# Column robot for emptying bags

## Who needs it and why
- Water utilities dose lime, soda ash and carbon from bags. Lifting and cutting them by hand injures backs and fills the room with dust.
- They need a floor-standing column robot with a gripper. It takes full bags off a pallet, holds them over a hopper's knife, shakes them out and drops the empties in a bin.
- They buy by tender and check each figure at handover.

## What it must do
- Bags: up to 80 kg, 500 to 600 mm wide, 800 to 900 mm long, at least 150 mm thick; paper or woven plastic.
- Rate: 100 bags an hour.
- Bag centres: 1,000 to 2,000 mm from the robot's centre, over 300° of turn.
- Top of the held bag: 400 to 2,100 mm above the floor. The utility's conveyor carries the pallet's deck at 250 mm.

## The site
- Free height 3,700 mm; floor space for the fixing 1,300 × 1,600 mm; concrete floor.
- Mass up to 1,100 kg, for the site's forklift.
- Supply: 380 V three-phase, 6 kW; air at 6 bar.
- Indoors, 5 to 40 °C, fine abrasive dust.
- Hopper, knife, fence and control cabinet come separately.

## Safety and upkeep
- ISO 10218-1 applies.
- A power cut may drop neither arm nor bag.
- If the control fails, every axis must still be stopped at the end of its range.
- Station staff grease it with hand tools, without dismantling a drive. Wearing parts come from open catalogues.

## Making it
- 100 a year, middle price; the tender weighs price against upkeep.
- Our trade is steel fabrication with a machine shop. The milling table takes 2,500 mm; longer work must wait for our one portal mill.

# The design

**1. What 80 kg means at each joint**

I allow 45 kg for the gripper, 50 kg for the outer arm and 120 kg for carriage and inner arm. With the bag the lift carries 295 kg, or 2,890 N. I hold the lift to 3 m/s², which multiplies its loads by 1.31. At full reach the column sees about 4.3 kN m at rest and 5.6 kN m in acceleration. At 100 bags an hour, each bag has 36 s.

**2. Reaching in and out without a tail**

A sliding arm would push about 1 m of beam out behind the column when it draws in, and would need a second set of rails in the dust. I use two arms that fold in a horizontal plane, 1,200 and 1,000 mm long. Of the arm's axes only the lift works against gravity. With the elbow at ±135° the wrist comes in to 862 mm; straight, it reaches 2,200 mm. A fourth axis turns the gripper to suit the bag.

**3. Lifting quickly through 2.1 m**

A screw with 10 mm lead would turn at 3,300 rpm for 550 mm/s. A 40 mm screw, 2.3 m between simple supports, whirls near 920 rpm. Even a 40 mm lead would need 825 rpm, too near that. A rack has no such limit.
- A 2 kW servo (6.4 N m), a 20:1 gearbox and a 24-tooth pinion of module 3 give 6.4 × 20 / 0.036 × 0.95, about 3,350 N, against 2,890 N. Acceleration takes 3,780 N, of a 9,500 N peak.
- Two size 35 rails with four blocks guide the carriage. The blocks stand 341 mm apart in height.
- Two bellows cover rails and rack.

**4. A column set by its rails**

The rail pads measure 212 mm across, so a 200 mm tube is too narrow. A 254 mm square tube with 7.9 mm wall takes them on its flat face. At the hand hole in its back the stress is only about 13 MPa in acceleration (5.6 kN m over 430,000 mm³). The slew's twist adds to it there; that sum is still to come. With the carriage at the top, its bending lowers the gripper by about 1.4 mm.

**5. Turning past 300° and still having a hard stop**

The arm turns on a four-point slewing bearing with 118 outer teeth. A 20-tooth pinion and a 32:1 gearbox give 6.4 × 32 × 5.9 × 0.9 = 1,090 N m, at 90°/s.

A fixed block with a buffer on each side would leave about 305°, hardly more than the brief asks. Instead a dog under the turntable takes along a lug on a sliding shoe, which then squeezes one of two buffers. That gives ±170°. At full speed the energy is ½ × 835 kg m² × 1.57² = 1,030 J; a buffer takes 1,200 J. If the motor still pushed at its 3,000 N m peak it would add some 430 J, so the stop circuit must cut the torque.

**6. Arms that resist twist**

At rest, with the elbow at 90°, the outer arm twists the inner one by about 1,490 N m. A closed 114 mm square tube, 6.35 mm thick, bears that with 10 MPa of shear away from its hand hole; an open section would wind up. The hole's edges see more, which I must work out before release. In bending the tube alone would see about 37 MPa at its root, and two tapered keels below it share that. The outer arm is a closed box of 4.8 mm plate, 184 mm wide. Its neck bears about 1,050 N m, or 19 MPa. Acceleration adds 31% to each of these.

**7. Reducers that are also the bearings**

- Elbow: the cycloidal reducer's own crossed roller bearing carries the arm. It is good for 2,430 N m of tilt, against 1,490 at rest and 1,950 in acceleration. The 1 kW servo gives 3.2 × 141 × 0.8 = 360 N m.
- Wrist: a 70:1 planetary reducer with flange output gives 2.4 × 70 × 0.9 = 150 N m. The largest bag has about 8 kg m² about its own middle and the gripper some 2, so full speed takes 10 × 3.49 / 150 = 0.23 s, which is ample.

**8. Holding a bag that is being cut open**

Suction leaks through woven bags and loses a limp, empty one. Two rows of six spikes stab the bag and swing inward under a pressure plate. The rows are offset, so that they pass between each other.
- In acceleration each claw bears 512 N. Even at the tips, 231 mm out, that is 118 N m. A 63 mm cylinder at 6 bar gives 1,870 N × 73 mm = 136 N m.
- At 5 bar, where the pressure switch trips, 113 N m remain. That is short only if the whole load hangs on the tips. The cylinders need an 80 mm bore, which gives 2,510 N × 73 mm = 183 N m at 5 bar; spikes and cranks must be checked for it, and so must the cylinder's length, as only 5 mm is free with the rod in.
- One spike's share, 85 N at its tip, bends its 12.45 mm root with about 99 MPa. The spikes are 420 stainless steel.
- Claw valves with closed-off cylinders (pilot check valves) keep each claw where it is when power fails.

**9. Lines that turn with the arm**

Cables and air enter behind the base, where a clamp keeps twist from the connector. They rise through the slewing bearing into the column. Those for the lift drive, the arms and the gripper then follow the lift in a drag chain. A 1,210 mm conduit crosses the elbow and needs 1,150 mm at the end of the range. Another loops over the wrist.

**10. Making a hundred a year**

Our trade is fabrication, so I weld and print rather than pay for moulds or casting patterns.
- Frames: S235 plate, plasma or laser cut, bent, welded and powder coated. Most seats are finished after welding.
- Column: the 2,915 mm weldment is too long for our table. It is stress-relieved, then rail seats, rack seat and foot are cut on the portal mill. That is two columns a week; whether the mill has the hours must be settled first.
- Pinions: 16MnCr5, hobbed and case hardened, keyed and shrunk on. Catalogue ones are to replace them.
- Gripper: aluminium 6061 frame, to save arm load; stainless steel near the bags.
- Cable boxes: nylon powder printing.
- Bought: motors, reducers, bearings, rails, rack, bellows, chain, cylinders, clevis pins, valves.

Several large plates do not fit the tumbler, and their edges are dressed by hand. I accept that labour.

**11. Order of assembly**

1. Anchor the stand; bolt on the base and the slewing bearing.
2. Fit the turntable. Screw rails and rack to the column while it lies down, then raise it and bolt it on.
3. Fit the slew drive and set its mesh with the jack screw.
4. Fit carriage, lift drive and bellows, then the inner arm on its pins, and the drag chain.
5. Fit the elbow drive, hang the outer arm from below, and fit the wrist drive.
6. Screw the gripper's top plate to the tool flange. Build the rest of the gripper on the bench and hang it from that plate.
7. Pull the lines, set zeros, test brakes and stops.

**12. Getting at it later**

- A plug in the turntable opens in turn on each nipple of the slewing bearing and on eleven of its twelve outer screws. The twelfth lies past the end of the turn, so it needs the turntable off.
- Holes in the column's foot let a key reach the inner screws.
- Rail blocks and rack felt are greased from the carriage's front.
- The elbow has a nipple on its housing; old grease leaves behind the heel's hatch, which is four screws.
- The slewing teeth need the nose guard off, which is four screws.

**13. Check against the brief**

- 80 kg bag: met by the lift. Missed on the claws, which with 63 mm cylinders have 136 N m against 118 at 6 bar, before friction, but only 113 at 5 bar. To be tested with the 80 mm ones.
- Bag sizes: to be tested. Open spikes reach 232 mm below the plate, so on the last 150 mm bag they must be mostly shut before the plate lands.
- 100 an hour: to be tested. At full speed a half turn takes 2 s, longer with the slower gear, and the whole lift 3.8 s, out of 36 s a bag.
- Reach: met, 862 to 2,200 mm. Turn: met, 340°.
- Bag top: met, 293 to 2,393 mm.
- Free height: met. The column is 3,250 mm high, but the chain's loop rises to about 3,320 mm.
- Floor space: met, 1,156 × 1,454 mm over the feet.
- Concrete floor: not shown. The 16 anchor studs are drawn only down to the floor; their depth and pull need a sum, stops included.
- Mass: met. I plan 830 kg; a sum of all pieces points nearer 910 kg, so the first one is weighed.
- 380 V and 6 kW: to be tested over a cycle. The motors are rated for 400 V and add up to 5.75 kW before losses.
- Dust, and 5 to 40 °C: to be tested. A 4 mm gap remains below the turning skirt, and 8 mm above the cable hood.
- Power cut: the lift's brake must hold 5.2 N m at the motor (2,890 × 0.036 / 20); to be tested, with the claws.
- End stops: missed on the elbow, where no end switch cuts the torque yet. With it cut, the buffer takes full speed, ½ × 164 × 2.09² = 360 J against 450 J; to be tested with slew and elbow both moving. What its 20 kN do to the elbow's bearing has yet to be calculated. Only the lift has end switches; slew, elbow and wrist need them too, to cut the torque. Missed on the slew: its buffer takes the energy, but stopping a straight arm asks about 3.9 kN m of the elbow, whose drive gives 1 kN m at its peak. A slower gear, with a weaker motor to spare its 650 N m gearbox, and softer buffers, longer if the drum leaves room, must bring that within what the elbow's brake holds. They are still to be worked out, and cost cycle time. Missed on the lift: stopping from 0.55 m/s within 15 mm takes at least 10 m/s², which doubles the load and puts 3.0 kN m or more on the elbow's bearing, above its 2,430 N m. It needs dampers that stop it evenly over 50 mm: 0.55² / (2 × 0.05) = 3.0 m/s², as in normal running. They take some spare stroke, and must be checked with the brake dropping in as well, which stops the lift harder. Missed on the wrist, which has only its software limit. It needs a fixed stop with buffers at the tool flange, which leaves less than a full turn; a bag needs half. At 200°/s the largest bag alone brings ½ × 8 × 3.49² = 49 J. Buffers for it and the gripper, and what they ask of the elbow, are still to be worked out.
- Greasing: met. Plug, guard and hatch open with hand tools, and no drive comes off.
- Wearing parts from catalogues: missed for the spikes and both pinions, which we make ourselves. The clevis pins wear too, so they are catalogue ones, 12 mm f8, with 0.02 to 0.06 mm of play in an H7 hole. Catalogue pinions must replace ours, their fit worked out anew: with a plain H7 bore the key alone would bear the slew's peak of 510 N m, at about 330 MPa. To the buyer: may the spikes stay ours, with a drawing for reorders?
- ISO 10218-1: to be tested with cabinet and fence.
- Price: not costed. It must be before we tender, and upkeep with it.

Of these changes the model that follows has only the catalogue clevis pins yet. I won't release it before the claw cylinders, the stops on slew, lift and wrist, the missing end switches and the catalogue pinions are in, the open sums are done, and the buyer has answered on the spikes.

design.py (build123d, millimetres) builds the pieces and their assembly, and ends with product, the parts list, where each made piece names the folder of its shop programs. Its other words: bodies: what moves as one, the first standing still; joins: how the copies of a body hold; joints: a tree, each at 0 in the pose drawn; stops: copies that meet at the end of a range; loops: pins that close a linkage; couples: gears, screws, belts and cables; cables: drawn only; order: each copy with the way it comes from, and how far; show: about six seconds of the product at work; stands: false if it is held, hung or bolted down; mounted: what a wall, door or bench holds; slings: cloth or cord fast to two bodies; bends: pressed aside as the other moves; carries: the load of its use; yearly: how many are made in a year; spec: the ratings, loads, sizes and flows of such a product; drives: what moves each axis; tools: tool points with their payload; unit: two parts of one bought reducer or screw. Part 1 of 5:

FILE: design.py
"""Four-axis column robot with a spike gripper, for emptying bags."""

from functools import cache
from math import acos, asin, atan2, cos, degrees, hypot, pi, radians, sin, tan

from build123d import *


# ---------------------------------------------------------------- axes and pose
HEIGHT, INNER_ARM, OUTER_ARM = 3250, 1200, 1000
SLEW, ELBOW, WRIST = -24, 32, 14
SLEW_RANGE, ELBOW_RANGE, WRIST_RANGE = 170, 135, 180  # each way
WRIST_MIDDLE = 70  # here the conduit's end points away from the arm, so that a full turn never draws it through under the arm
STROKE, LIFTED = 2100, 910  # at its lowest the pressure plate is 293 up: the pallet (144) lies on a stand or conveyor 100 high or more
TRIP, OVERRUN = 5, 30

# ---------------------------------------------------------------- stock and threads
T2, T3, T5, T6, T8, T10, T13, T16, T19, T25, T32 = 1.9, 3.04, 4.76, 6.35, 7.94, 9.53, 12.7, 15.88, 19.05, 25.4, 31.75
INCH = 25.4
PITCH = {3: 0.5, 4: 0.7, 5: 0.8, 6: 1, 8: 1.25, 10: 1.5, 12: 1.75, 16: 2}
TAP_DRILL = {3: 2.5, 4: 3.3, 5: 4.2, 6: 5, 8: 6.8, 10: 8.5, 12: 10.2, 16: 14}
CLEAR = {3: 3.4, 4: 4.5, 5: 5.5, 6: 6.6, 8: 9, 10: 11, 12: 13.5, 16: 17.5}
CAP_HEAD = {3: 5.5, 4: 7, 5: 8.5, 6: 10, 8: 13, 10: 16, 12: 18, 16: 24}
COUNTERBORE = {6: (11, 7), 8: (15, 9), 12: (20, 13)}
PILOT_PLAY, WELD_GAP, LEAD_IN = 0.05, 0.2, 1
DOWEL, DOWEL_SLIP, SMALL_DOWEL, TOOLING_HOLE = 10, 10.03, 8, 6.6  # DOWEL_SLIP: the hole in the part that is offered up
PIN_COLLAR, PIN_RECESS, PIN_TIGHT = (14, 3), (15, 3.2), 0.02  # a diamond pin's collar is shut in between the two plates; its shank is p6

# ---------------------------------------------------------------- stand
DECK_W, DECK_L, DECK_CUT, DECK_TOP = 950, 1200, (140, 165), 135
DECK_WINDOW = (500, 670, 40)
DECK_TOOLING = [(305, 200)]  # the base plate covers them
DECK_HOLES, DECK_HOLE = [(390, 385), (322, 462), (255, 520), (390, 40)], 12
FOOT_W, FOOT_D, FOOT_OUT = 205, 160, 135  # FOOT_OUT: from the leg's outer face to the toe
END_LEG, SIDE_LEG = (265, 592), (443, 348)  # middle of each leg's outer face
LEG_W, LEG_H = 150, DECK_TOP - 2 * T16
GUSSET_FOOT, GUSSET_TOP = 40, 8
WEB_PLAY = 1  # where two webs are halved together: across each slot, and between the slots' floors
ANCHOR_SPAN, ANCHOR_OUT, ANCHOR_HOLE = 104, 88, 18

# ---------------------------------------------------------------- base and slewing ring
BASE_W, BASE_L, BASE_CUT, BASE_BORE = 710, 910, (125, 155), 350
BASE_STUDS = [(222, 425), (328, 288)]
BASE_TOOLING = [(265, 70)]  # inside the drum; the deck shuts them from below
BASE_TOP = DECK_TOP + T19
DRUM_R, DRUM_TOP = 295, 246
TABLE_TOP, TABLE_R, TABLE_BORE = 335, 287, 160
TABLE_UNDER = TABLE_TOP - T25
RING_H, RING_OUTER_H, RING_STEP, RING_RECESS = 57, 46, 9, 2
RING_BORE, RING_RACE, RING_PILOT = 280, 368, 386
RING_INNER_PCD, RING_OUTER_PCD, RING_BOLTS = 316, 418, 12
SLEW_MODULE, RING_TEETH, SLEW_TEETH = 4, 118, 20
SLEW_CENTRES = SLEW_MODULE * (RING_TEETH + SLEW_TEETH) / 2
SEAT_TOP = TABLE_UNDER + RING_RECESS - RING_H
SEAT_OD, SEAT_ID, SEAT_T, SEAT_SPIGOT = 450, 372, 33, 3
RING_NIPPLES, RING_NIPPLE_SUNK = (15, 135, 255), 5  # on the outer bolt circle
PEDESTAL_R, PEDESTAL_GAP = 209, 15  # outer radius; degrees left open each side of the cable way
PEDESTAL_H = SEAT_TOP - SEAT_T - BASE_TOP
HOOD_W, HOOD_H, HOOD_FROM, HOOD_TO = 170, 88, 285, 345
INLET_Z, INLET_WINDOW, INLET_SCREWS = 34, (108, 35), (130, 32)  # size 24 B heavy-duty connector
INLET_BACK, INLET_CLAMP, INLET_FRAME = 14, (76, 32, 12), (70, 30)  # behind its contacts a frame carries a clamp, which keeps the slew's twist from them
LANE, LEADS = 5.5, {(u, v): d for v, row in ((-1, (4, 6, 10, 8, 6, 10)), (1, (4, 6, 8, 8, 6, 6))) for u, d in zip(range(-5, 6, 2), row)}  # place in the bundle: diameter
EARTH_AT, LUG_L = (-44, 255), 22
DRUM_GAP = degrees(acos((HOOD_FROM - WELD_GAP) / DRUM_R))
# Slew stop: 1.5 degrees past either end the dog, which passes over posts and buffers, takes the lug along. Its shoe slides round the pedestal,
# and the lug squeezes the far buffer by up to 35: 1030 J (80 kg at full reach and speed) give 40 kN, and 160 MPa in the post
STOP_R, STOP_Z, STOP_SWING = 245, 196, 9
POST_T, POST_W, POST_H, POST_X = 1.25 * INCH, 2.5 * INCH, 66, 61  # POST_X: its face, from the lug's middle at full swing
SHOE_R, SHOE_ARC, SHOE_H = PEDESTAL_R + 0.5 + T10, 35, 67  # outer radius; degrees to each side
LUG_FROM, LUG_TO, LUG_H = 230, 278, 94
DOG_FROM, DOG_ROOT, DOG_TIP, DOG_TIP_H, DOG_H = 244, 150, 44, 30, 86
SLEW_BUFFER, LIFT_BUFFER, ELBOW_BUFFER = (50, 80, 8, -12), (40, 40, 10, 20), (40, 70, 8, 10)  # diameter, height, thread, stud or tapped depth

# ---------------------------------------------------------------- turntable and guards
NOSE_X, NOSE_W = 353, 234
SKIRT_H, SKIRT_GAP, SKIRT_PLAY = 85, 25, 0.1
SKIRT_SCREWS = [40, 110, 180, 250, 320]
NOSE_FROM, NOSE_SIDE_SCREW, NOSE_END_SCREW = 264, 285, 85
GUARD_SCREW_Z = SKIRT_H - T25 / 2
TABLE_TOOLING = [(-80, -205), (80, -205), (-150, 150), (150, 150)]
SERVICE_AT, SERVICE_THREAD = (-RING_OUTER_PCD / 2, 0), 25  # slewing brings each outer screw and nipple of the ring under this plug
MESH_SHIFT, JACK_L = 0.4, 30  # the gearbox slides so far each way; the jack screw sets 0.12 of backlash at the ring's high point

# ---------------------------------------------------------------- servo motors and planetary gearboxes
# frame, length, pilot, bolt circle, screw, shaft, shaft length, encoder diameter, encoder height
MAIN_MOTOR = (130, 185, 110, 145, 8, 22, 55, 84, 45)  # slew and lift
ELBOW_MOTOR = (100, 155, 95, 115, 8, 19, 40, 76, 28)
WRIST_MOTOR = (80, 128, 70, 90, 5, 19, 35, 66, 22)
MOTOR_FLANGE, MOTOR_SPIGOT, END_COVER_PCD, SEAM = 12, 3, 108, 0.8
SOCKET_BACK, SOCKET_THREAD = 26, 8
MAIN_PLUG, SMALL_PLUG, ENCODER_PLUG = 23, 17, 12  # M23, M17 and M12 circular connectors
SWIVELS = {"Slew": (0, -50), "Lift": (-90, -90), "Elbow": (180, -120), "Wrist": (90, -90)}  # how the power and encoder sockets are turned
GEAR_FLANGE, GEAR_FLANGE_T, GEAR_PILOT, GEAR_PCD, GEAR_BODY, GEAR_L = 146, 20, 90, 176, 124, 186
GEAR_SHAFT, GEAR_COLLAR, GEAR_NOSE, GEAR_SHOULDER, GEAR_SHAFT_L = 40, 50, 24, 30, 72
PINION_BORE = GEAR_SHAFT - 0.02  # 0.03 tight on the k6 shaft; at 150 C it is 0.06 wider and slides on; it grips 700 N m, against 510 at the slew's peak
KEY_W, KEY_H, KEY_L, KEY_SUNK, KEYWAY_TO, KEYWAY_R = 12, 8, 36, 5, 23.3, 0.5  # DIN 6885 A 12 x 8
PINION_W, WASHER_D, WASHER_T = 43, 50, 8
SLEW_BACKLASH, LIFT_BACKLASH = 0.06, 0.2  # taken off each wheel's teeth
SLEW_RATIO, LIFT_RATIO, ELBOW_RATIO, WRIST_RATIO = 32, 20, 141, 70

# ---------------------------------------------------------------- column
COLUMN, COLUMN_WALL, COLUMN_R = 10 * INCH, 5 / 16 * INCH, 16
FACE = COLUMN / 2
COLUMN_FOOT_T, KEY_HOLE = 24, 13  # a key reaches each inner screw of the slewing ring through the foot
COLUMN_Z = TABLE_TOP + COLUMN_FOOT_T
COLUMN_L = HEIGHT - T6 - COLUMN_Z
COLUMN_FOOT_R, COLUMN_FOOT_HALF = 280, 190
FOOT_TOOLING = [(x, y) for x in (-95, 95) for y in (-95, 95)]
COLUMN_BOLTS = [*[(x, y) for x in (-162, 162) for y in (-75, 0, 75)], *[(x, 162) for x in (-75, 0, 75)], *[(x, -250) for x in (-50, 0, 50)]]
COLUMN_DOWELS = [(-162, -140), (162, -140)]  # a round and a diamond pin
RAIL_X, RAIL_Z, RAIL_PITCH, RAIL_SCREWS, RAIL_END = 90, 470, 80, 34, 20
RAIL_W, RAIL_H, RAIL_SEAT = 34, 29, 17  # size 35 profile rail
RAIL_L = (RAIL_SCREWS - 1) * RAIL_PITCH + 2 * RAIL_END
BLOCK_W, BLOCK_L, BLOCK_H, BLOCK_HOLES = 70, 112, 55, 50
RAIL_PAD_W, RAIL_PAD_T, RAIL_SHOULDER = 1.5 * INCH, 15.5, 5  # each rail is clamped to its shoulder while it is screwed down
RAIL_PAD_L = RAIL_SCREWS * RAIL_PITCH / 2  # two lie end to end under each rail
LIFT_MODULE, LIFT_TEETH, LIFT_X, LIFT_Z = 3, 24, -10, 1508
RACK_TEETH, RACK_BELOW, RACK_W, RACK_BACK, RACK_SEAT = 240, 104, 29, 26, 20  # RACK_BELOW: teeth under the pinion
RACK_PITCH = pi * LIFT_MODULE
RACK_L, RACK_Z = RACK_TEETH * RACK_PITCH, LIFT_Z - RACK_BELOW * RACK_PITCH
RACK_X = LIFT_X + LIFT_MODULE * LIFT_TEETH / 2  # pitch line
RACK_SCREWS, RACK_SCREW_PITCH, RACK_SCREW_X = 18, 125, 15
RACK_PAD_W, RACK_PAD_T, RACK_DOWEL_PITCH = 7 / 8 * INCH, 25, 1000
RACK_PAD_RELIEF = (2, 4)  # beside the pinion's tips; milled with the seat, wherever welding has left the bar
STOP_W, STOP_L, STOP_X, STOP_OUT, BUFFER_X = 2.5 * INCH, 64, -20, 41, 6
GLAND_PLATE, GLAND_PLATE_SCREWS, GLAND_PLATE_AT, GLAND_SPAN = (104, 76), (80, 52), (-10, 850), 42
GLAND_WAY, CABLE_HOLE, EXIT_Z = 25, 50, 1880
HAND_HOLE, HAND_HOLE_ZS, HAND_COVER, HAND_COVER_SCREWS = (120, 225, 25), (540, 1750), (170, 260), (150, 240)  # in the column's back
COUPLING, COUPLING_Z, COUPLING_FOOT, COUPLING_SCREWS = (60, 40, 110), 1715, 5, [(-44, -35), (-44, 35)]  # the drag chain's harness plugs in here
BRACKET_Z, BRACKET_H, BRACKET_FROM, BRACKET_TO, BRACKET_OUT = 1352, 110, -110, 122, 158
BRACKET_SCREWS, BRACKET_HOLE_OUT = [(y, z) for y in (-90, 65) for z in (34, 76)], 95
BRACKET_RIB = (60, 190)

# ---------------------------------------------------------------- carriage, bellows, drag chain
CARRIAGE_W, CARRIAGE_H, CARRIAGE_T, CARRIAGE_Z = 266, 465, 25, 1430
CARRIAGE_BACK = FACE + RAIL_PAD_T + BLOCK_H
CARRIAGE_FRONT = CARRIAGE_BACK + CARRIAGE_T
CARRIAGE_TOP = CARRIAGE_Z + CARRIAGE_H
STROKE_ENDS = ((CARRIAGE_Z - LIFTED, -1), (CARRIAGE_TOP + STROKE - LIFTED, 1))
STOP_ZS = [z + out * (OVERRUN + LIFT_BUFFER[1] + INCH / 2) for z, out in STROKE_ENDS]
SWITCH_L, SWITCH_PROUD, SWITCH_X = 50, 17, -44  # the strikers pass 3.5 before them; set by thread and lock nut
SWITCH_ZS = [z + out * TRIP for z, out in STROKE_ENDS]
BLOCK_IN = 62  # from the carriage's ends
BLOCK_PORT, LUBRICATOR_D, LUBRICATOR_Y = (6, 48), 30, 380  # grease ports from a block's middle; the felt that wipes the rack
STRIKER_L, STRIKER_H, STRIKER_SPAN, STRIKER_M = 50, 11 / 8 * INCH, 36, 12  # it covers the sensor all through the overrun
CARRIAGE_TOOLING = [(x, y) for x in (-30, 30) for y in (190, 310)]
COVER_BACK, COVER_SCREWS = 120, [20, 160, 305, 445]
POINTER, POINTER_AT, POINTER_SCREWS = (40, 110), (-123, 1710), [(-4, -37), (-4, 37)]
DATUM_AT = (-105, 1612)  # the lift's encoder is set with the pointer's lower edge over this screw
BELLOWS_W, BELLOWS_BACK, BELLOWS_FRONT, BELLOWS_WALL = 274, FACE + 1, 225, 1
PLEATS, FOLD, SHUT_PLEAT, OPEN_PLEAT = 50, 26, 2, 46  # each bellows goes from 112 to 2312; between the buffers it needs 129 to 2291
LOWER_PLEATS, UPPER_PLEATS = (28, 5.5), (9, 40)
FRAME_SCREW_X, FRAME_SCREW_Y, FRAME_LIP, END_FRAME = 118, 212, 16, 6
CHAIN_X, CHAIN_W, CHAIN_T, CHAIN_SIDE, CHAIN_PITCH, CHAIN_STUD, CHAIN_PLAY = -150, 100, 50, 9, 67, 23, 0.4
CHAIN_Y, CHAIN_BEND_Z, CHAIN_LINKS, CHAIN_END = -365, 2550, (12, 7), 70  # links in the moving and the fixed run
BEND_LINKS, LINK_SWING = 7, 48
CHAIN_R = CHAIN_PITCH / 2 / sin(pi / 2 / BEND_LINKS)
CHAIN_SCREW_SPAN, CHAIN_SCREW_OUT, CHAIN_BRACKET_H, CHAIN_BRACKET_LEG = 44, 58, 54, 70
CHAIN_MID = CHAIN_X - CHAIN_W / 2
CHAIN_MOVING_Z, CHAIN_FIXED_Z = (CHAIN_BEND_Z - links * CHAIN_PITCH - CHAIN_SCREW_OUT for links in CHAIN_LINKS)  # its screws

# ---------------------------------------------------------------- inner arm and elbow
ROOT_W, ROOT_H, ROOT_T, ROOT_Z = 270, 194, 25, 1681
ROOT_SCREWS = [(x, 26 * k) for x in (-94, 94) for k in range(-3, 4)]
ROOT_DOWELS = [(-118, 0), (118, 0)]  # a round and a diamond pin
ARM, ARM_WALL, ARM_R, ARM_Z = 4.5 * INCH, INCH / 4, INCH / 2, 1710
ARM_FROM, ARM_SHORT = CARRIAGE_FRONT + ROOT_T, 68.5  # ARM_SHORT: its sawn end stops so far from the elbow's axis
ARM_L = INNER_ARM - ARM_SHORT - ARM_FROM
KEEL_L, KEEL_ROOT, KEEL_TIP, KEEL_SPAN, KEEL_FLOOR_L = 860, 66, 10, 88, 840
KEEL_HOLES, KEEL_HOLE, KEEL_HOLE_DOWN = [26, 94, 162, 230], 24, 26
KEEL_SLOPE = degrees(atan2(KEEL_ROOT - KEEL_TIP, KEEL_L))
DOUBLER_L, DOUBLER_H, DOUBLER_Y = 270, 68, -989
ARM_GLAND_Y, ARM_GLAND_SPAN, ARM_CONDUIT_Y, ARM_ENTRY_Y = -1049, 36, -898, -500
ARM_HOLE, ARM_HOLE_Y, ARM_COVER, ARM_COVER_SCREWS = (100, 60), -775, (130, 84), (112, 64)  # hand hole in the far side
HOUSING_D, HOUSING_Z, HOUSING_H = 170, 1645, 137
HOUSING_SEAT, HOUSING_BORE = 60, 80
RV_D, RV_PILOT, RV_PCD, RV_SCREWS, RV_FLANGE, RV_IN, RV_OUT = 170, 140, 155, 16, 12, 50, 20  # size 170 cycloidal reducer
RV_SHAFT, RV_SHAFT_PCD, RV_SHAFT_SCREWS, RV_SHAFT_PILOT, RV_INPUT = 120, 76, 8, 40, 28
INPUT_HUB_L, SHAFT_TAP = 62, 16  # a screw draws the input gear up against the end of the motor's shaft
ADAPTER_D, ADAPTER_H, ADAPTER_PCD, ADAPTER_SPIGOT = 134, 30, 114, 8
SEAL_D, SEAL_H, ORING_Z, ORING_BORE, ORING_CORD = 47, 7, 12, 137, 2
HUB_ORING, HUB_GROOVE = 46, 1.5  # bore, and depth of its groove in the reducer's output face
ELBOW_MOTOR_Z = HOUSING_Z + HOUSING_H + ADAPTER_H
GROOVE_D, GROOVE_W, GROOVE_Z = 77, 2.65, -5.5  # the adapter's O-ring
NIPPLE_Z, OUTLET_Z = 72, 112  # grease goes in above the reducer and is pushed through it and out of the hub; the upper screw vents the first fill
# Elbow stop: 2 degrees past either end the lug on the heel's tail meets a buffer under the housing's horn; 360 J squeeze it by 35, with 20 kN
ELBOW_STOP, ELBOW_STOP_Z, ELBOW_POST, ELBOW_POST_Z = ELBOW_RANGE + 2, 1616, 1.75 * INCH, 1596
ELBOW_POST_R = (T25 / 2 + ELBOW_BUFFER[1] + ELBOW_POST / 2) / sin(radians(ELBOW_STOP))
HORN_Z, HORN_ROOT, HORN_TIP = HOUSING_Z + 8, 90, 84
TAIL_R, TAIL_ROOT, TAIL_NECK = 134, 1530, (88, 1618)  # the neck passes under the reducer's screws

# ---------------------------------------------------------------- outer arm and wrist
BEAM_W, HEEL_R, HEEL_Y, HEEL_Z, HEEL_TOP = 184, 70, -278, 1490, 1592
BEAM_IN = BEAM_W - 2 * T5
HEAD_Y, HEAD_TIP, HEAD_Z, HEAD_TOP, HEAD_R = -925, -1080, 1686, 1822, 22
BACK_LINE = [(HEEL_Y, HEEL_TOP), (-440, 1775), (HEAD_Y, HEAD_TOP)]
BELLY_LINE = [(HEAD_Y, HEAD_Z), (-450, 1675), (HEEL_Y, HEEL_Z)]
BEND_R3, BEND_R5, BEND_R6 = 4, 6, 8
SIDE_SEAM, HEEL_LEDGE = -270, -288  # the side seams lie at the bulkhead, and the back stands on the heel top's ledge
HEEL_SIDE_GAP = 0.5  # root gap between the heel's plates and each side of the beam
BELLY_RIB, BELLY_RIB_UP = (140, 10), 56
HUB_D, HUB_SPIGOT = 120, 100
HUB_TOP = HOUSING_Z - RV_OUT
HUB_H = HUB_TOP - HEEL_TOP + T13
HUB_RIB_Y, HUB_RIB_VENT = (T6 - HUB_D) / 2, 8  # the rib stands under the hub's rim
HATCH_D, HATCH_PCD, HATCH_HOLE = 126, 112, 96
WRIST_D, WRIST_PILOT, WRIST_PCD, WRIST_SCREWS, WRIST_FLANGE, WRIST_OUT = 145, 110, 130, 8, 8, 24
WRIST_BODY, WRIST_L, WRIST_PLATE_T = 106, HEAD_TOP + 6 - HEAD_Z, 18
WRIST_TOOLING = [(x, y) for x in (-70, 70) for y in (-56, 56)]  # they drain the head afterwards
WRIST_SHAFT, WRIST_SHAFT_PCD, WRIST_SHAFT_PILOT = 80, 63, 40  # ISO 9409-1-63
TOOL_D, TOOL_T, TOOL_H, TOOL_HUB, TOOL_BORE, TOOL_WEB, TOOL_PCD = 170, 20, 42, 96, 80, 14, 125
WRIST_PIN, WRIST_PIN_SUNK, WRIST_PIN_OUT = 6, 9, 7  # a diamond pin: the pilot centres the tool flange, and the pin only clocks it
TOOL_Z = HEAD_Z - WRIST_OUT - TOOL_H
BACK_SLOPE = degrees(atan2(BACK_LINE[2][1] - BACK_LINE[1][1], BACK_LINE[1][0] - BACK_LINE[2][0]))
SADDLE_AT, SADDLE_L, SADDLE_W, SADDLE_H = -232, 144, 172, 32  # along the arm's back, from its knee
SADDLE_HOLE, SADDLE_HOLE_AT = 10, (74, 11)
IO_BOX, LEAD_BOX, LEAD_BOX_AT = (168, 112, 67), (116, 76, 82), -415
BOX_WALL, BOX_R, BOX_BOSS, BOX_SCREW_IN, BOX_WAY_Z, LINK_Z = 3, 6, 6, 20, 38, 58  # LINK_Z: the conduit between the boxes, above the arm's back
LID_T, GASKET_T, GASKET_GAP = 4, 2, 1.4  # collars under each lid leave its gasket this gap
BOX_RIBS, BOX_RIB, BOX_LUG = (-42, 42), (3, 5), (6, 26, 12)
BOARD, BOARD_HOLES, BOARD_X, BOARD_Z = (56, 60, 1.6), (48, 52), 50, 11
BIG_CONDUIT, SMALL_CONDUIT = (32, 34, 26), (25, 22, 19)  # thread, conduit, bore
FITTING_H, FITTING_THREAD, LEAD_GLAND_SPAN = 34, 10, 64
CUFF_D, CUFF_L, CUFF_AT, CUFF_FROM = 32, 14, (-272, -100, 1664), (-375, -110, 1664)  # the wrist conduit's free end

# ---------------------------------------------------------------- gripper
CAGE_W, CAGE_D, CAGE_RECESS = 336, 220, 2
CAGE_TOP = TOOL_Z + CAGE_RECESS
CAGE_UNDER = CAGE_TOP - T19
CAGE_GLANDS = [(-112, -55), (-112, -20)]
CAGE_POST = 11 / 8 * INCH
CAGE_POSTS = (CAGE_W - CAGE_POST, CAGE_D - CAGE_POST)
CAGE_RAIL_W, CAGE_RAIL_T, CAGE_RAIL_Z = 1.25 * INCH, INCH / 2, 1586
CAGE_RAIL_L = CAGE_W - 2 * CAGE_POST
FRAME_W, FRAME_D, FRAME_TOP = 486, 480, 1436
FRAME_UNDER = FRAME_TOP - T16
CAGE_POST_L = CAGE_UNDER - FRAME_TOP
FRAME_WINDOWS = [(0, 60, 200, 130), (66, -60, 44, 70), *[window for side in (-1, 1) for window in ((0, side * 178, 200, 64), (side * 205, 0, 36, 260))]]  # x, y, width, depth
CLAW_X, CLAW_Z, TIE_Z = 205, 1219, 1322
CHEEK_W, CHEEK_T, CHEEK_BELOW, CHEEK_R, CHEEK_SCREWS = 76, T16, 37, 14, 44
CHEEK_IN = FRAME_D / 2 - CHEEK_T
BEARING_BORE, BEARING_D, BEARING_W, CHEEK_EYE = 20, 42, 12, 34  # 6004
BEARING_SEAT, TIE_D = BEARING_D - 0.02, 5 / 8 * INCH  # N7
CLAW_SQUARE, CLAW_COLLAR, CLAW_COLLAR_L, END_FLOAT = INCH, 25, 4, 0.2
SPIKES, SPIKE_PITCH, SPIKE_FIRST, SPIKE_DIP = 6, 70, -190, 22
SPIKE_D, SPIKE_L, SPIKE_POINT, SPIKE_TIP, SPIKE_SHANK, SPIKE_M = INCH / 2, 236, 40, 1, 42, 8
SPIKE_SEAT, SPIKE_SUNK, SPIKE_FLATS, SPIKE_FLATS_L = 12.5, 16, 6, 6  # the root bears in a bored seat; a spanner holds the tail against the nut
CRANK_R, CRANK_ANGLE, CRANK_Y, CRANK_HUB, CRANK_EYE = 75, 70, -155, 28, 15
PIVOT_X, PIVOT_Z, PIN, BUSH_D, BUSH_L = -150, 1330, 12, 14, 8
FORK_W, FORK_SLOT, HANGER_W, HANGER_BELOW, HANGER_SLOT, HANGER_SCREWS = 9 / 8 * INCH, 13.2, 1.75 * INCH, 16, 36, 24
HANGER_L = FRAME_UNDER - PIVOT_Z + HANGER_BELOW
CYLINDER_D, CYLINDER_BORE, CYLINDER_STROKE, CYLINDER_ROD, CYLINDER_FROM, CYLINDER_TO = 68, 63, 75, 16, 30, 225
CYLINDER_PORTS, PORT_DOWN = (48, 205), 50
CRANK_PIN = (CLAW_X + CRANK_R * cos(radians(CRANK_ANGLE)), CLAW_Z + CRANK_R * sin(radians(CRANK_ANGLE)))
CYLINDER_L = hypot(CRANK_PIN[0] - PIVOT_X, CRANK_PIN[1] - PIVOT_Z)
CYLINDER_DIP = degrees(atan2(PIVOT_Z - CRANK_PIN[1], CRANK_PIN[0] - PIVOT_X))
PRESS_W, PRESS_Z, PRESS_LIP, PRESS_SLOT, PRESS_SCREW = 364, 1203, 34, (50, 17), (174, 24)
PRESS_RIBS = (-120, 0, 120)  # with the lift's rated force and the arms' weight on the bag they bear 70 MPa
VIBRATOR_AT, VIBRATOR_SPAN = (-60, -85), 68
SPLITTER, SPLITTER_X, SPLITTER_SPAN = (30, 140, 20), -150, 128  # passive sensor and valve distributor
SPLITTER_PORTS = [13 * k for k in range(-4, 5)]
PRESSURE_SWITCH_L = 45
VALVE_AT, VALVE_PITCH, VALVES = (-50, -70), 34, 3
RISER, MANIFOLD, MANIFOLD_SCREWS = (140, 2.5 * INCH, 9 / 8 * INCH), (132, 60, 25), (118, 40)
VALVE_H, VALVE_PORTS, VALVE_SCREWS, COIL_Y, COIL_L, COIL_TOP = 40, (0, 20), [(-9, -25), (9, 25)], -76, 32, 76
MANIFOLD_Z = FRAME_TOP + RISER[2]
VALVE_Z = MANIFOLD_Z + MANIFOLD[2]

X, Y, Z = Vector(1, 0, 0), Vector(0, 1, 0), Vector(0, 0, 1)
STANDING, HANGING = (Align.CENTER, Align.CENTER, Align.MIN), (Align.CENTER, Align.CENTER, Align.MAX)


# ================================================================ features that many pieces share
def at(x, y, z, up=Z, across=None):
    """A place whose Z points along up, and whose X points along across."""
    return Plane((x, y, z), across or (Y if abs(up.X) > 0.9 else X), up).location


def polar(r, angle):
    return r * cos(radians(angle)), r * sin(radians(angle))


def circle_of(pcd, count, first=0):
    return [polar(pcd / 2, first + 360 * k / count) for k in range(count)]


def corners(w, d):
    return [(sx * w / 2, sy * d / 2) for sx in (-1, 1) for sy in (-1, 1)]


def quartered(points):
    return [p for x, y in points for p in corners(2 * x, 2 * y)]


def spots(points, z, up=Z):
    return [at(x, y, z, up) for x, y in points]


def holes(places, d, depth):
    """Holes that go down from each place."""
    with Locations(*places):
        Cylinder(d / 2, depth, align=HANGING, mode=Mode.SUBTRACT)


def blind_taps(places, m, depth):
    """Threads of that depth, drilled three pitches deeper."""
    holes(places, m, depth)
    holes(places, TAP_DRILL[m], depth + 3 * PITCH[m])


def counterbores(places, m, through):
    holes(places, CLEAR[m], through)
    holes(places, *COUNTERBORE[m])


def disc(d, z0, z1, mode=Mode.ADD):
    with Locations((0, 0, z0)):
        Cylinder(d / 2, z1 - z0, align=STANDING, mode=mode)


def slab(w, d, z0, z1, x=0, y=0, mode=Mode.ADD):
    with Locations((x, y, z0)):
        Box(w, d, z1 - z0, align=STANDING, mode=mode)


def lead_in(place, d, size=LEAD_IN):
    """The chamfer at the mouth of a bore."""
    with Locations(place):
        Cone(d / 2 - size, d / 2 + size, 2 * size, align=HANGING, mode=Mode.SUBTRACT)


def chamfered(section):
    """Corners (r, z) of a turned section; a third number chamfers that corner."""
    points = []
    for k, corner in enumerate(section):
        here = Vector(corner[:2])
        for other in (section[k - 1], section[(k + 1) % len(section)]) if len(corner) > 2 else (None,):
            point = here + (Vector(other[:2]) - here).normalized() * corner[2] if other else here
            points.append((point.X, point.Y))
    return points


def polygon(points):
    """A closed outline in the open sketch, whichever way round its points run."""
    turn = sum(a[0] * b[1] - a[1] * b[0] for a, b in zip(points, [*points[1:], points[0]]))
    Polygon(*(points if turn > 0 else points[::-1]), align=None)


def turned(section):
    """The half section of a round piece, to be revolved about Z."""
    with BuildSketch(Plane.XZ) as half:
        polygon(chamfered(section))
    return half.sketch


def nearest(sketch, point):
    return sketch.vertices().sort_by_distance(Vector(point))[0]


def folded(line, t, r):
    """The section of a bent sheet: one face follows the line, the metal lies to its left, r is the inner radius."""
    near = [Vector(p) for p in line]
    lefts = [Z.cross((b - a).normalized()) for a, b in zip(near, near[1:])]
    far = [p + (a + b) * (t / (1 + a.dot(b))) for p, a, b in zip(near, [lefts[0], *lefts], [*lefts, lefts[-1]])]
    with BuildSketch() as section:
        polygon([(p.X, p.Y) for p in near + far[::-1]])
        for k in range(1, len(near) - 1):
            inner, outer = (far[k], near[k]) if lefts[k - 1].cross(lefts[k]).Z > 0 else (near[k], far[k])
            fillet(nearest(section, inner), r)
            fillet(nearest(section, outer), r + t)
    return section.sketch


def rolled(r, t, gap):
    """The section of a rolled shell of outer radius r, open by gap degrees to each side of +X."""
    with BuildSketch() as section:
        Circle(r)
        Circle(r - t, mode=Mode.SUBTRACT)
        Polygon((0, 0), *[polar(2 * r, gap * k / 2) for k in range(-2, 3)], align=None, mode=Mode.SUBTRACT)
    return section.sketch


def screwed_cover(size, screws, t):
    with BuildPart() as cover:
        with BuildSketch():
            RectangleRounded(*size, 5)
        extrude(amount=t)
        holes(spots(screws, t), CLEAR[5], t)
    return cover.part


def octagon(w, d, cut):
    half = [(w / 2 - cut[0], -d / 2), (w / 2, cut[1] - d / 2), (w / 2, d / 2 - cut[1]), (w / 2 - cut[0], d / 2)]
    polygon(half + [(-x, -y) for x, y in half])


def involute_gear(module, teeth, backlash, first=0):
    """20 degree spur teeth, the first of them centred on that angle."""
    pitch_r, pressure = module * teeth / 2, radians(20)
    base_r, tip_r, root_r = pitch_r * cos(pressure), pitch_r + module, pitch_r - 1.25 * module

    def half_angle(r):
        roll = acos(min(base_r / r, 1))
        return degrees((pi * module / 2 - backlash) / (2 * pitch_r) + tan(pressure) - pressure - tan(roll) + roll)

    rounding = 0.45 * module  # left in the root by the hob
    round_r = root_r + rounding
    low_r = max(base_r, round_r)
    radii = [low_r + (tip_r - low_r) * f for f in (0, 0.15, 0.4, 0.7, 1)]
    with BuildSketch() as wheel:
        with BuildLine():
            for k in range(teeth):
                middle, following = first + 360 * k / teeth, first + 360 * (k + 1) / teeth
                for side in (-1, 1):
                    flank = [polar(r, middle + side * half_angle(r)) for r in radii]
                    if round_r < base_r:
                        Spline(*flank)
                        Line(polar(round_r, middle + side * half_angle(round_r)), flank[0])
                    else:
                        ThreePointArc(*flank[::2])
                ThreePointArc(*[polar(tip_r, middle + side * half_angle(tip_r)) for side in (-1, 0, 1)])
                root = [(round_r, half_angle(round_r)), (root_r + 0.3 * rounding, half_angle(round_r) + degrees(0.3 * rounding / root_r))]
                Spline(*[polar(r, middle + a) for r, a in root], polar(root_r, (middle + following) / 2), *[polar(r, following - a) for r, a in root[::-1]])
        make_face()
    return wheel.sketch


# ================================================================ stand
def make_deck():
    with BuildPart() as deck:
        with BuildSketch():
            octagon(DECK_W, DECK_L, DECK_CUT)
            RectangleRounded(*DECK_WINDOW, mode=Mode.SUBTRACT)
        extrude(amount=T16)
        holes(spots(quartered(BASE_STUDS), T16), 16, T16)
        holes(spots(quartered(DECK_HOLES), T16), DECK_HOLE, T16)
        holes(spots(quartered(DECK_TOOLING), T16), TOOLING_HOLE, T16)
    return deck.part


def make_foot():
    """Its origin lies under the leg's outer face, and its toe points along -Y."""
    with BuildPart() as foot:
        with BuildSketch(), Locations((0, FOOT_D / 2 - FOOT_OUT)):
            RectangleRounded(FOOT_W, FOOT_D, 4)
        extrude(amount=T16)
        holes(spots([(side * ANCHOR_SPAN / 2, -ANCHOR_OUT) for side in (-1, 1)], T16), ANCHOR_HOLE, T16)
    return foot.part


def make_leg():
    with BuildPart() as leg:
        with BuildSketch():
            Rectangle(LEG_W, LEG_H, align=(Align.CENTER, Align.MIN))
        extrude(amount=T13)
    return leg.part


def make_gusset():
    with BuildPart() as gusset:
        with BuildSketch():
            polygon([(0, 0), (GUSSET_FOOT, 0), (GUSSET_FOOT, GUSSET_TOP), (GUSSET_TOP, LEG_H), (0, LEG_H)])
        extrude(amount=T8)
    return gusset.part


def web(half, crossing, slot_y):
    """A web from leg to leg, halved into the two that cross it."""
    with BuildPart() as plate:
        with BuildSketch() as outline:
            Rectangle(2 * half, LEG_H, align=(Align.CENTER, Align.MIN))
            with Locations((-crossing, slot_y), (crossing, slot_y)):
                Rectangle(T8 + WEB_PLAY, LEG_H + WEB_PLAY, mode=Mode.SUBTRACT)
            mouths = outline.vertices().filter_by_position(Axis.Y, slot_y - WEB_PLAY, slot_y + WEB_PLAY).sort_by(Axis.X)[1:-1]
            chamfer(mouths, LEAD_IN)
        extrude(amount=T8)
    return plate.part


def make_long_web():
    return web(END_LEG[1] - T13, SIDE_LEG[1], 0)


def make_cross_web():
    return web(SIDE_LEG[0] - T13, END_LEG[0], LEG_H)


# ================================================================ base
def make_base_plate():
    with BuildPart() as plate:
        with BuildSketch():
            octagon(BASE_W, BASE_L, BASE_CUT)
            Circle(BASE_BORE / 2, mode=Mode.SUBTRACT)
        extrude(amount=T19)
        holes(spots(quartered(BASE_STUDS), T19), CLEAR[16], T19)
        holes(spots(quartered(BASE_TOOLING), T19), TOOLING_HOLE, T19)
        blind_taps(spots([EARTH_AT], T19), 6, 12)  # earth
    return plate.part


def make_dust_floor():  # shuts the base from below
    with BuildPart() as floor:
        disc(BASE_BORE + 24, 0, T3)
    return floor.part


def make_pedestal():
    with BuildPart() as pedestal:
        extrude(rolled(PEDESTAL_R, T10, PEDESTAL_GAP), PEDESTAL_H)
    return pedestal.part


RING_SEAT = [(SEAT_ID / 2, 0, 1), (SEAT_OD / 2, 0, 1), (SEAT_OD / 2, SEAT_T, 1), (RING_PILOT / 2 - PILOT_PLAY, SEAT_T),
             (RING_PILOT / 2 - PILOT_PLAY, SEAT_T + SEAT_SPIGOT, 1), (SEAT_ID / 2, SEAT_T + SEAT_SPIGOT, 1)]


def make_ring_seat():
    with BuildPart() as seat:
        revolve(turned(RING_SEAT), Axis.Z)
        blind_taps(spots(circle_of(RING_OUTER_PCD, RING_BOLTS), SEAT_T), 12, 20)
    return seat.part


def make_drum():
    with BuildPart() as drum:
        extrude(rolled(DRUM_R, T3, DRUM_GAP), DRUM_TOP - BASE_TOP)
    return drum.part


INLET_HOOD = [(HOOD_W / 2, 0), (HOOD_W / 2, HOOD_H), (-HOOD_W / 2, HOOD_H), (-HOOD_W / 2, 0)], T3, BEND_R3


def make_inlet_hood():
    with BuildPart() as hood:
        extrude(folded(*INLET_HOOD), HOOD_TO - HOOD_FROM)
    return hood.part


def make_inlet_plate():
    with BuildPart() as plate:
        with BuildSketch() as outline:
            Rectangle(HOOD_W, HOOD_H, align=(Align.CENTER, Align.MIN))
            fillet(outline.vertices().group_by(Axis.Y)[-1], BEND_R3 + T3)
            with Locations((0, INLET_Z)):
                RectangleRounded(*INLET_WINDOW, 3, mode=Mode.SUBTRACT)
        extrude(amount=T6)
        holes(spots([(x, y + INLET_Z) for x, y in corners(*INLET_SCREWS)], T6), 4, T6)
    return plate.part


def make_stop_post():
    """Its origin lies under the middle of the face that carries the buffer."""
    with BuildPart() as post:
        slab(POST_T, POST_W, 0, POST_H, x=POST_T / 2)
        holes([at(POST_T, 0, STOP_Z - BASE_TOP, X)], CLEAR[SLEW_BUFFER[2]], POST_T)
    return post.part


def make_stop_shoe():  # captive between pedestal, posts, base plate and ring seat
    with BuildPart() as shoe:
        extrude(rolled(SHOE_R, T10, 180 - SHOE_ARC), SHOE_H)
    return shoe.part


def make_stop_lug():
    with BuildPart() as lug:
        with BuildSketch():
            polygon([(SHOE_R, 0), (LUG_TO, 0), (LUG_TO, LUG_H), (LUG_FROM, LUG_H), (LUG_FROM, SHOE_H), (SHOE_R, SHOE_H - 3)])
        extrude(amount=T32)
    return lug.part


# ================================================================ turntable
INNER_SCREWS = circle_of(RING_INNER_PCD, RING_BOLTS, 15)


def make_turntable():
    with BuildPart() as table:
        with BuildSketch():
            Circle(TABLE_R)
            RectangleRounded(NOSE_X, NOSE_W, 6, align=(Align.MIN, Align.CENTER))
            Circle(TABLE_BORE / 2, mode=Mode.SUBTRACT)  # cable way
        extrude(amount=T25)
        with BuildSketch():  # centres it on the inner ring
            Circle(RING_RACE / 2)
            Circle(RING_BORE / 2 - 2, mode=Mode.SUBTRACT)
        extrude(amount=RING_RECESS, mode=Mode.SUBTRACT)
        counterbores(spots(INNER_SCREWS, T25), 12, T25)
        holes(spots(COLUMN_BOLTS, T25), 16, T25)
        holes(spots(COLUMN_DOWELS, T25), DOWEL, T25)
        holes(spots(COLUMN_DOWELS[1:], T25), *PIN_RECESS)
        holes(spots(TABLE_TOOLING, T25), TOOLING_HOLE, T25)
        gearbox = Pos(SLEW_CENTRES, 0, T25)
        with BuildSketch(), Locations((SLEW_CENTRES, 0)):
            SlotCenterToCenter(2 * MESH_SHIFT, GEAR_PILOT)
        extrude(amount=T25, mode=Mode.SUBTRACT)
        lead_in(gearbox, GEAR_PILOT, LEAD_IN + MESH_SHIFT)
        holes([at(NOSE_X, 0, T25 / 2, X)], 8, NOSE_X - SLEW_CENTRES)  # jack screw
        holes(spots([SERVICE_AT], T25), SERVICE_THREAD, T25)
        holes([gearbox * p for p in spots(circle_of(GEAR_PCD, 4, 45), 0)], 10, T25)
        blind_taps(guard_screws(T25 / 2, 0, 0), 6, 12)
    return table.part


def guard_screws(z, skirt, nose):
    """Places round the turntable's edge, so far out from it on the skirt and on the nose."""
    return [*[Rot(0, 0, a) * at(TABLE_R + skirt, 0, z, X) for a in SKIRT_SCREWS],
            *[at(NOSE_SIDE_SCREW, side * (NOSE_W / 2 + nose), z, Y * side) for side in (-1, 1)],
            *[at(NOSE_X + nose, side * NOSE_END_SCREW, z, X) for side in (-1, 1)]]


def make_slew_dog():
    half = [(DOG_ROOT / 2, 0), (DOG_ROOT / 2, -10), (DOG_TIP / 2, DOG_TIP_H - DOG_H), (DOG_TIP / 2, -DOG_H)]
    with BuildPart() as dog:
        with BuildSketch():
            polygon(half + [(-x, y) for x, y in half[::-1]])
        extrude(amount=T25)
    return dog.part


def make_skirt():
    with BuildPart() as skirt:
        extrude(rolled(TABLE_R + SKIRT_PLAY + T3, T3, SKIRT_GAP), SKIRT_H)
        holes(guard_screws(GUARD_SCREW_Z, 2 * T3, 0)[:len(SKIRT_SCREWS)], CLEAR[6], 3 * T3)
    return skirt.part


NOSE_GUARD = [(NOSE_FROM, NOSE_W / 2), (NOSE_X, NOSE_W / 2), (NOSE_X, -NOSE_W / 2), (NOSE_FROM, -NOSE_W / 2)], T3, BEND_R3


def make_nose_guard():  # it comes off for setting the mesh and greasing the teeth
    with BuildPart() as guard:
        extrude(folded(*NOSE_GUARD), SKIRT_H)
        holes(guard_screws(GUARD_SCREW_Z, 0, T3)[len(SKIRT_SCREWS):], CLEAR[6], T3)
    return guard.part


def make_nose_floor():  # keeps fingers from the pinion
    with BuildPart() as floor:
        with BuildSketch():
            RectangleRounded(NOSE_X, NOSE_W, 6, align=(Align.MIN, Align.CENTER))
            Circle(TABLE_R + 2 * T3, mode=Mode.SUBTRACT)
        extrude(amount=T2)
    return floor.part


def pinion_blank(module, teeth):
    tip_r = module * (teeth + 2) / 2
    return [(PINION_BORE / 2, 0, 1), (tip_r, 0, 1), (tip_r, PINION_W, 1), (PINION_BORE / 2, PINION_W, 1)]


def pinion(module, teeth, backlash):
    tip_r = module * (teeth + 2) / 2
    with BuildPart() as wheel:
        extrude(involute_gear(module, teeth, backlash), PINION_W, dir=Z)
        revolve(turned([(PINION_BORE / 2, 0, 1), (tip_r + 1, 0, 2), (tip_r + 1, PINION_W, 2), (PINION_BORE / 2, PINION_W, 1)]), Axis.Z, mode=Mode.INTERSECT)
        with BuildSketch():
            RectangleRounded(KEYWAY_TO, KEY_W, KEYWAY_R, align=(Align.MIN, Align.CENTER))
        extrude(amount=PINION_W, mode=Mode.SUBTRACT)
    return wheel.part


def make_slew_pinion():
    return pinion(SLEW_MODULE, SLEW_TEETH, SLEW_BACKLASH)


def make_lift_pinion():
    return pinion(LIFT_MODULE, LIFT_TEETH, LIFT_BACKLASH)


PINION_WASHER = [(CLEAR[10] / 2, 0), (WASHER_D / 2, 0, 0.5), (WASHER_D / 2, WASHER_T, 0.5), (CLEAR[10] / 2, WASHER_T, 5.7)]  # sunk for ISO 10642 M10


def make_pinion_washer():
    with BuildPart() as washer:
        revolve(turned(PINION_WASHER), Axis.Z)
    return washer.part


# ================================================================ column
def make_column_foot():
    with BuildPart() as foot:
        with BuildSketch():
            Circle(COLUMN_FOOT_R)
            with Locations((0, COLUMN_FOOT_HALF)):
                Rectangle(2 * COLUMN_FOOT_HALF, 2 * COLUMN_FOOT_R, align=(Align.CENTER, Align.MAX), mode=Mode.INTERSECT)
            Circle(TABLE_BORE / 2, mode=Mode.SUBTRACT)  # cable way
        extrude(amount=COLUMN_FOOT_T)
        holes(spots(COLUMN_BOLTS, COLUMN_FOOT_T), CLEAR[16], COLUMN_FOOT_T)
        holes(spots(COLUMN_DOWELS, COLUMN_FOOT_T), DOWEL_SLIP, COLUMN_FOOT_T)
        holes(spots(INNER_SCREWS, COLUMN_FOOT_T), KEY_HOLE, COLUMN_FOOT_T)
        holes(spots(FOOT_TOOLING, COLUMN_FOOT_T), TOOLING_HOLE, COLUMN_FOOT_T)
        blind_taps(spots(BELLOWS_FOOT_SCREWS, COLUMN_FOOT_T), 5, 10)
    return foot.part


BELLOWS_FOOT_SCREWS = [(side * FRAME_SCREW_X, -BELLOWS_FRONT - FRAME_LIP / 2) for side in (-1, 1)]
BELLOWS_CAP_SCREWS = [(side * FRAME_SCREW_X, -FRAME_SCREW_Y) for side in (-1, 1)]
GLAND_PLATE_PLACE = at(FACE, *GLAND_PLATE_AT, X)
GLAND_SPOTS = [(-GLAND_SPAN / 2, 0), (GLAND_SPAN / 2, 0)]
HAND_HOLES = [at(0, FACE, z, Y) for z in HAND_HOLE_ZS]
KEY_CAPS = [(x, y) for x, y in INNER_SCREWS if max(abs(x), abs(y)) > FACE]  # the others are reached through the lower hand hole
DATUM_PLACE = at(FACE, *DATUM_AT, X)
FIXED_RUN_Y = CHAIN_Y + 2 * CHAIN_R
FIXED_BRACKET_PLACE = Pos(-FACE, FIXED_RUN_Y + CHAIN_T / 2, CHAIN_FIXED_Z - CHAIN_BRACKET_H / 2)
MOVING_BRACKET_PLACE = Pos(-ARM / 2, CHAIN_Y + CHAIN_T / 2, CHAIN_MOVING_Z - CHAIN_BRACKET_H / 2)


def chain_bracket_screws(x):
    return [at(x, CHAIN_BRACKET_LEG - 22, CHAIN_BRACKET_H / 2 + side * 14, -X) for side in (-1, 1)]


def make_column():
    with BuildPart() as column:
        with BuildSketch():
            RectangleRounded(COLUMN, COLUMN, COLUMN_R)
            offset(amount=-COLUMN_WALL, mode=Mode.SUBTRACT)
        extrude(amount=COLUMN_L)
        with Locations((0, 0, -COLUMN_Z)):
            holes([at(FACE, y, BRACKET_Z + z, X) for y, z in BRACKET_SCREWS], 8, COLUMN_WALL)
            holes([GLAND_PLATE_PLACE * p for p in spots(corners(*GLAND_PLATE_SCREWS), 0)], 5, COLUMN_WALL)
            holes([GLAND_PLATE_PLACE * p for p in spots(GLAND_SPOTS, 0)], GLAND_WAY, COLUMN_WALL)
            holes([FIXED_BRACKET_PLACE * p for p in chain_bracket_screws(0)], 6, COLUMN_WALL)
            holes([at(-FACE, FIXED_RUN_Y, EXIT_Z, -X)], CABLE_HOLE, COLUMN_WALL)
            holes([at(SWITCH_X, -FACE, z, -Y) for z in SWITCH_ZS], 12, COLUMN_WALL)
            holes([at(x, -FACE, COUPLING_Z + z, -Y) for x, z in COUPLING_SCREWS], 5, COLUMN_WALL)
            holes([hole * p for hole in HAND_HOLES for p in spots(corners(*HAND_COVER_SCREWS), 0)], 5, COLUMN_WALL)
            holes([DATUM_PLACE], 6, COLUMN_WALL)
        with BuildSketch(*[Pos(0, 0, -COLUMN_Z) * hole for hole in HAND_HOLES]):
            RectangleRounded(*HAND_HOLE)
        extrude(amount=-COLUMN_WALL, mode=Mode.SUBTRACT)
    return column.part


def make_column_cover():
    return screwed_cover(HAND_COVER, corners(*HAND_COVER_SCREWS), T3)


def make_column_cap():
    with BuildPart() as cap:
        with BuildSketch():
            RectangleRounded(COLUMN, COLUMN, COLUMN_R)
            with Locations((0, -BELLOWS_FRONT)):
                RectangleRounded(BELLOWS_W, BELLOWS_FRONT - FACE + COLUMN_R + 4, 3, align=(Align.CENTER, Align.MIN))
        extrude(amount=T6)
        holes(spots(BELLOWS_CAP_SCREWS, T6), CLEAR[5], T6)
    return cap.part


RAIL_HOLES = [RAIL_END + RAIL_PITCH * k for k in range(RAIL_SCREWS)]
RACK_HOLES = [RACK_L / 2 + RACK_SCREW_PITCH * (k - (RACK_SCREWS - 1) / 2) for k in range(RACK_SCREWS)]
RACK_DOWELS = [RACK_L / 2 + RACK_DOWEL_PITCH * k for k in (-1, 0, 1)]  # reamed through rack and pad together, with the rack set and screwed down
RAIL_PAD_X = (RAIL_PAD_W - RAIL_W) / 2 - RAIL_SHOULDER  # the bar's middle, from the rail's


def make_rail_pad():
    with BuildPart() as pad:
        slab(RAIL_PAD_W, RAIL_PAD_T, 0, RAIL_PAD_L, RAIL_PAD_X, -RAIL_PAD_T / 2)
        slab(RAIL_SHOULDER, RAIL_SHOULDER, 0, RAIL_PAD_L, -(RAIL_W + RAIL_SHOULDER) / 2, -RAIL_PAD_T - RAIL_SHOULDER / 2)
        holes([at(0, -RAIL_PAD_T, (k + 0.5) * RAIL_PITCH, -Y) for k in range(RAIL_SCREWS // 2)], 8, RAIL_PAD_T)
    return pad.part

def make_rack_pad():
    with BuildPart() as pad:
        slab(RACK_PAD_W, RACK_PAD_T, 0, RACK_L, y=-RACK_PAD_T / 2)
        with Locations((-RACK_PAD_W / 2, -RACK_PAD_T)):
            Box(*RACK_PAD_RELIEF, RACK_L, align=Align.MIN, mode=Mode.SUBTRACT)
        holes([at(0, -RACK_PAD_T, z, -Y) for z in RACK_HOLES], 8, RACK_PAD_T)
        holes([at(0, -RACK_PAD_T, z, -Y) for z in RACK_DOWELS], SMALL_DOWEL, RACK_PAD_T)
    return pad.part


def make_stop_block():  # carries a buffer
    with BuildPart() as block:
        slab(STOP_W, INCH, 0, STOP_L)
        holes([at(BUFFER_X, INCH / 2, STOP_OUT, Y)], LIFT_BUFFER[2], INCH)
    return block.part


CABINET_BRACKET = [(BRACKET_OUT, BRACKET_TO), (0, BRACKET_TO), (0, BRACKET_FROM)], T6, BEND_R6


def make_cabinet_bracket():
    with BuildPart() as bracket:
        extrude(folded(*CABINET_BRACKET), BRACKET_H)
        holes([at(T6, y, z, X) for y, z in BRACKET_SCREWS], CLEAR[8], T6)
        holes([at(BRACKET_HOLE_OUT, BRACKET_TO, BRACKET_H / 2, Y)], CLEAR[10], T6)
    return bracket.part


def make_bracket_rib():
    out, along = BRACKET_RIB
    with BuildPart() as rib:
        with BuildSketch():
            polygon([(BEND_R6, 0), (out, 0), (out, -6), (6, -along), (0, -along), (0, -BEND_R6)])
        extrude(amount=T6)
    return rib.part


def make_gland_plate():
    with BuildPart() as plate:
        with BuildSketch():
            RectangleRounded(*GLAND_PLATE, 5)
        extrude(amount=T5)
        holes(spots(corners(*GLAND_PLATE_SCREWS), T5), CLEAR[5], T5)
        holes(spots(GLAND_SPOTS, T5), 16, T5)
    return plate.part


def chain_bracket_line(wall_x):
    return [(CHAIN_X - CHAIN_W + wall_x, 0), (0, 0), (0, CHAIN_BRACKET_LEG)], T6, BEND_R6


def chain_bracket(wall_x):
    with BuildPart() as bracket:
        extrude(folded(*chain_bracket_line(wall_x)), CHAIN_BRACKET_H)
        holes(chain_bracket_screws(-T6), CLEAR[6], T6)
        holes([at(CHAIN_MID + wall_x + side * CHAIN_SCREW_SPAN / 2, 0, CHAIN_BRACKET_H / 2, -Y) for side in (-1, 1)], 6, T6)
    return bracket.part


def make_fixed_chain_bracket():
    return chain_bracket(FACE)


def make_moving_chain_bracket():
    return chain_bracket(ARM / 2)


# ================================================================ carriage
BLOCK_SPOTS = [(x, y) for x in (-RAIL_X, RAIL_X) for y in (BLOCK_IN, CARRIAGE_H - BLOCK_IN)]
BLOCK_SCREWS = [(x + u, y + v) for x, y in BLOCK_SPOTS for u, v in corners(BLOCK_HOLES, BLOCK_HOLES)]
DATUM_PINS = [(x - (BLOCK_W + SMALL_DOWEL) / 2, y) for x, y in BLOCK_SPOTS if x > 0]  # the blocks beside the rack bear on them, which sets the mesh
LUBRICATOR_AT = (RACK_X - LIFT_MODULE - LUBRICATOR_D / 2 + 0.5, LUBRICATOR_Y)
CARRIAGE_NIPPLES = [*[(x + BLOCK_PORT[0] * x / RAIL_X, y + BLOCK_PORT[1]) for x, y in BLOCK_SPOTS], LUBRICATOR_AT]
STRIKER_SPOTS = [(STOP_X, STRIKER_H / 2), (STOP_X, CARRIAGE_H - STRIKER_H / 2)]
STRIKER_SCREWS = [(x + side * STRIKER_SPAN / 2, y) for x, y in STRIKER_SPOTS for side in (-1, 1)]
LIP_SCREWS = [(side * FRAME_SCREW_X, y) for y in (FRAME_LIP / 2, CARRIAGE_H - FRAME_LIP / 2) for side in (-1, 1)]


def make_carriage_plate():
    """Its back lies on z = 0, and its lower edge on y = 0."""
    with BuildPart() as plate:
        slab(CARRIAGE_W, CARRIAGE_H, 0, CARRIAGE_T, y=CARRIAGE_H / 2)
        counterbores(spots(BLOCK_SCREWS, CARRIAGE_T), 8, CARRIAGE_T)
        counterbores(spots(STRIKER_SCREWS, CARRIAGE_T), STRIKER_M, CARRIAGE_T)
        holes(spots(CARRIAGE_TOOLING, CARRIAGE_T), TOOLING_HOLE, CARRIAGE_T)
        holes(spots(DATUM_PINS, CARRIAGE_T), SMALL_DOWEL, CARRIAGE_T)
        holes(spots(CARRIAGE_NIPPLES, CARRIAGE_T), 8, CARRIAGE_T)
        with Locations((LIFT_X, LIFT_Z - CARRIAGE_Z, CARRIAGE_T)):
            holes([Pos()], GEAR_PILOT, CARRIAGE_T)
            lead_in(Pos(), GEAR_PILOT)
            holes(spots(circle_of(GEAR_PCD, 4, 45), 0), 10, CARRIAGE_T)
        with Locations((0, ROOT_Z - CARRIAGE_Z, CARRIAGE_T)):
            holes(spots(ROOT_SCREWS, 0), 10, CARRIAGE_T)
            holes(spots(ROOT_DOWELS, 0), DOWEL, CARRIAGE_T)
            holes(spots(ROOT_DOWELS[1:], 0), *PIN_RECESS)
        blind_taps(spots(LIP_SCREWS, CARRIAGE_T), 5, 10)
        blind_taps([at(side * CARRIAGE_W / 2, y, CARRIAGE_T / 2, X * side) for side in (-1, 1) for y in COVER_SCREWS], 5, 10)
    return plate.part


def make_striker():
    with BuildPart() as striker:
        slab(STOP_W, STRIKER_H, 0, STRIKER_L)
        blind_taps(spots([(side * STRIKER_SPAN / 2, 0) for side in (-1, 1)], STRIKER_L), STRIKER_M, 22)
    return striker.part


def make_carriage_cover():
    with BuildPart() as cover:
        with BuildSketch():
            RectangleRounded(CARRIAGE_FRONT - COVER_BACK, CARRIAGE_H, 2, align=(Align.MIN, Align.CENTER))
        extrude(amount=T2)
        holes(spots([(CARRIAGE_T / 2, y - CARRIAGE_H / 2) for y in COVER_SCREWS], T2), CLEAR[5], T2)
        with Locations((CARRIAGE_FRONT + POINTER_AT[0], POINTER_AT[1] - CARRIAGE_Z - CARRIAGE_H / 2)):
            holes(spots(POINTER_SCREWS, T2), CLEAR[5], T2)
    return cover.part


def make_pointer():
    return screwed_cover(POINTER, POINTER_SCREWS, T2)


# ================================================================ inner arm
def make_arm_flange():
    with BuildPart() as flange:
        with BuildSketch():
            RectangleRounded(ROOT_W, ROOT_H, 8)
        extrude(amount=ROOT_T)
        holes(spots(ROOT_SCREWS, ROOT_T), CLEAR[10], ROOT_T)
        holes(spots(ROOT_DOWELS, ROOT_T), DOWEL_SLIP, ROOT_T)
    return flange.part


ARM_PLACE = at(0, -ARM_FROM, ARM_Z, -Y)
ARM_TOP = ARM_Z + ARM / 2
ARM_HOLE_PLACE = at(-ARM / 2, ARM_HOLE_Y, ARM_Z, -X)
ARM_GLANDS = [Pos(side * ARM_GLAND_SPAN / 2, ARM_GLAND_Y, ARM_TOP) for side in (-1, 1)]
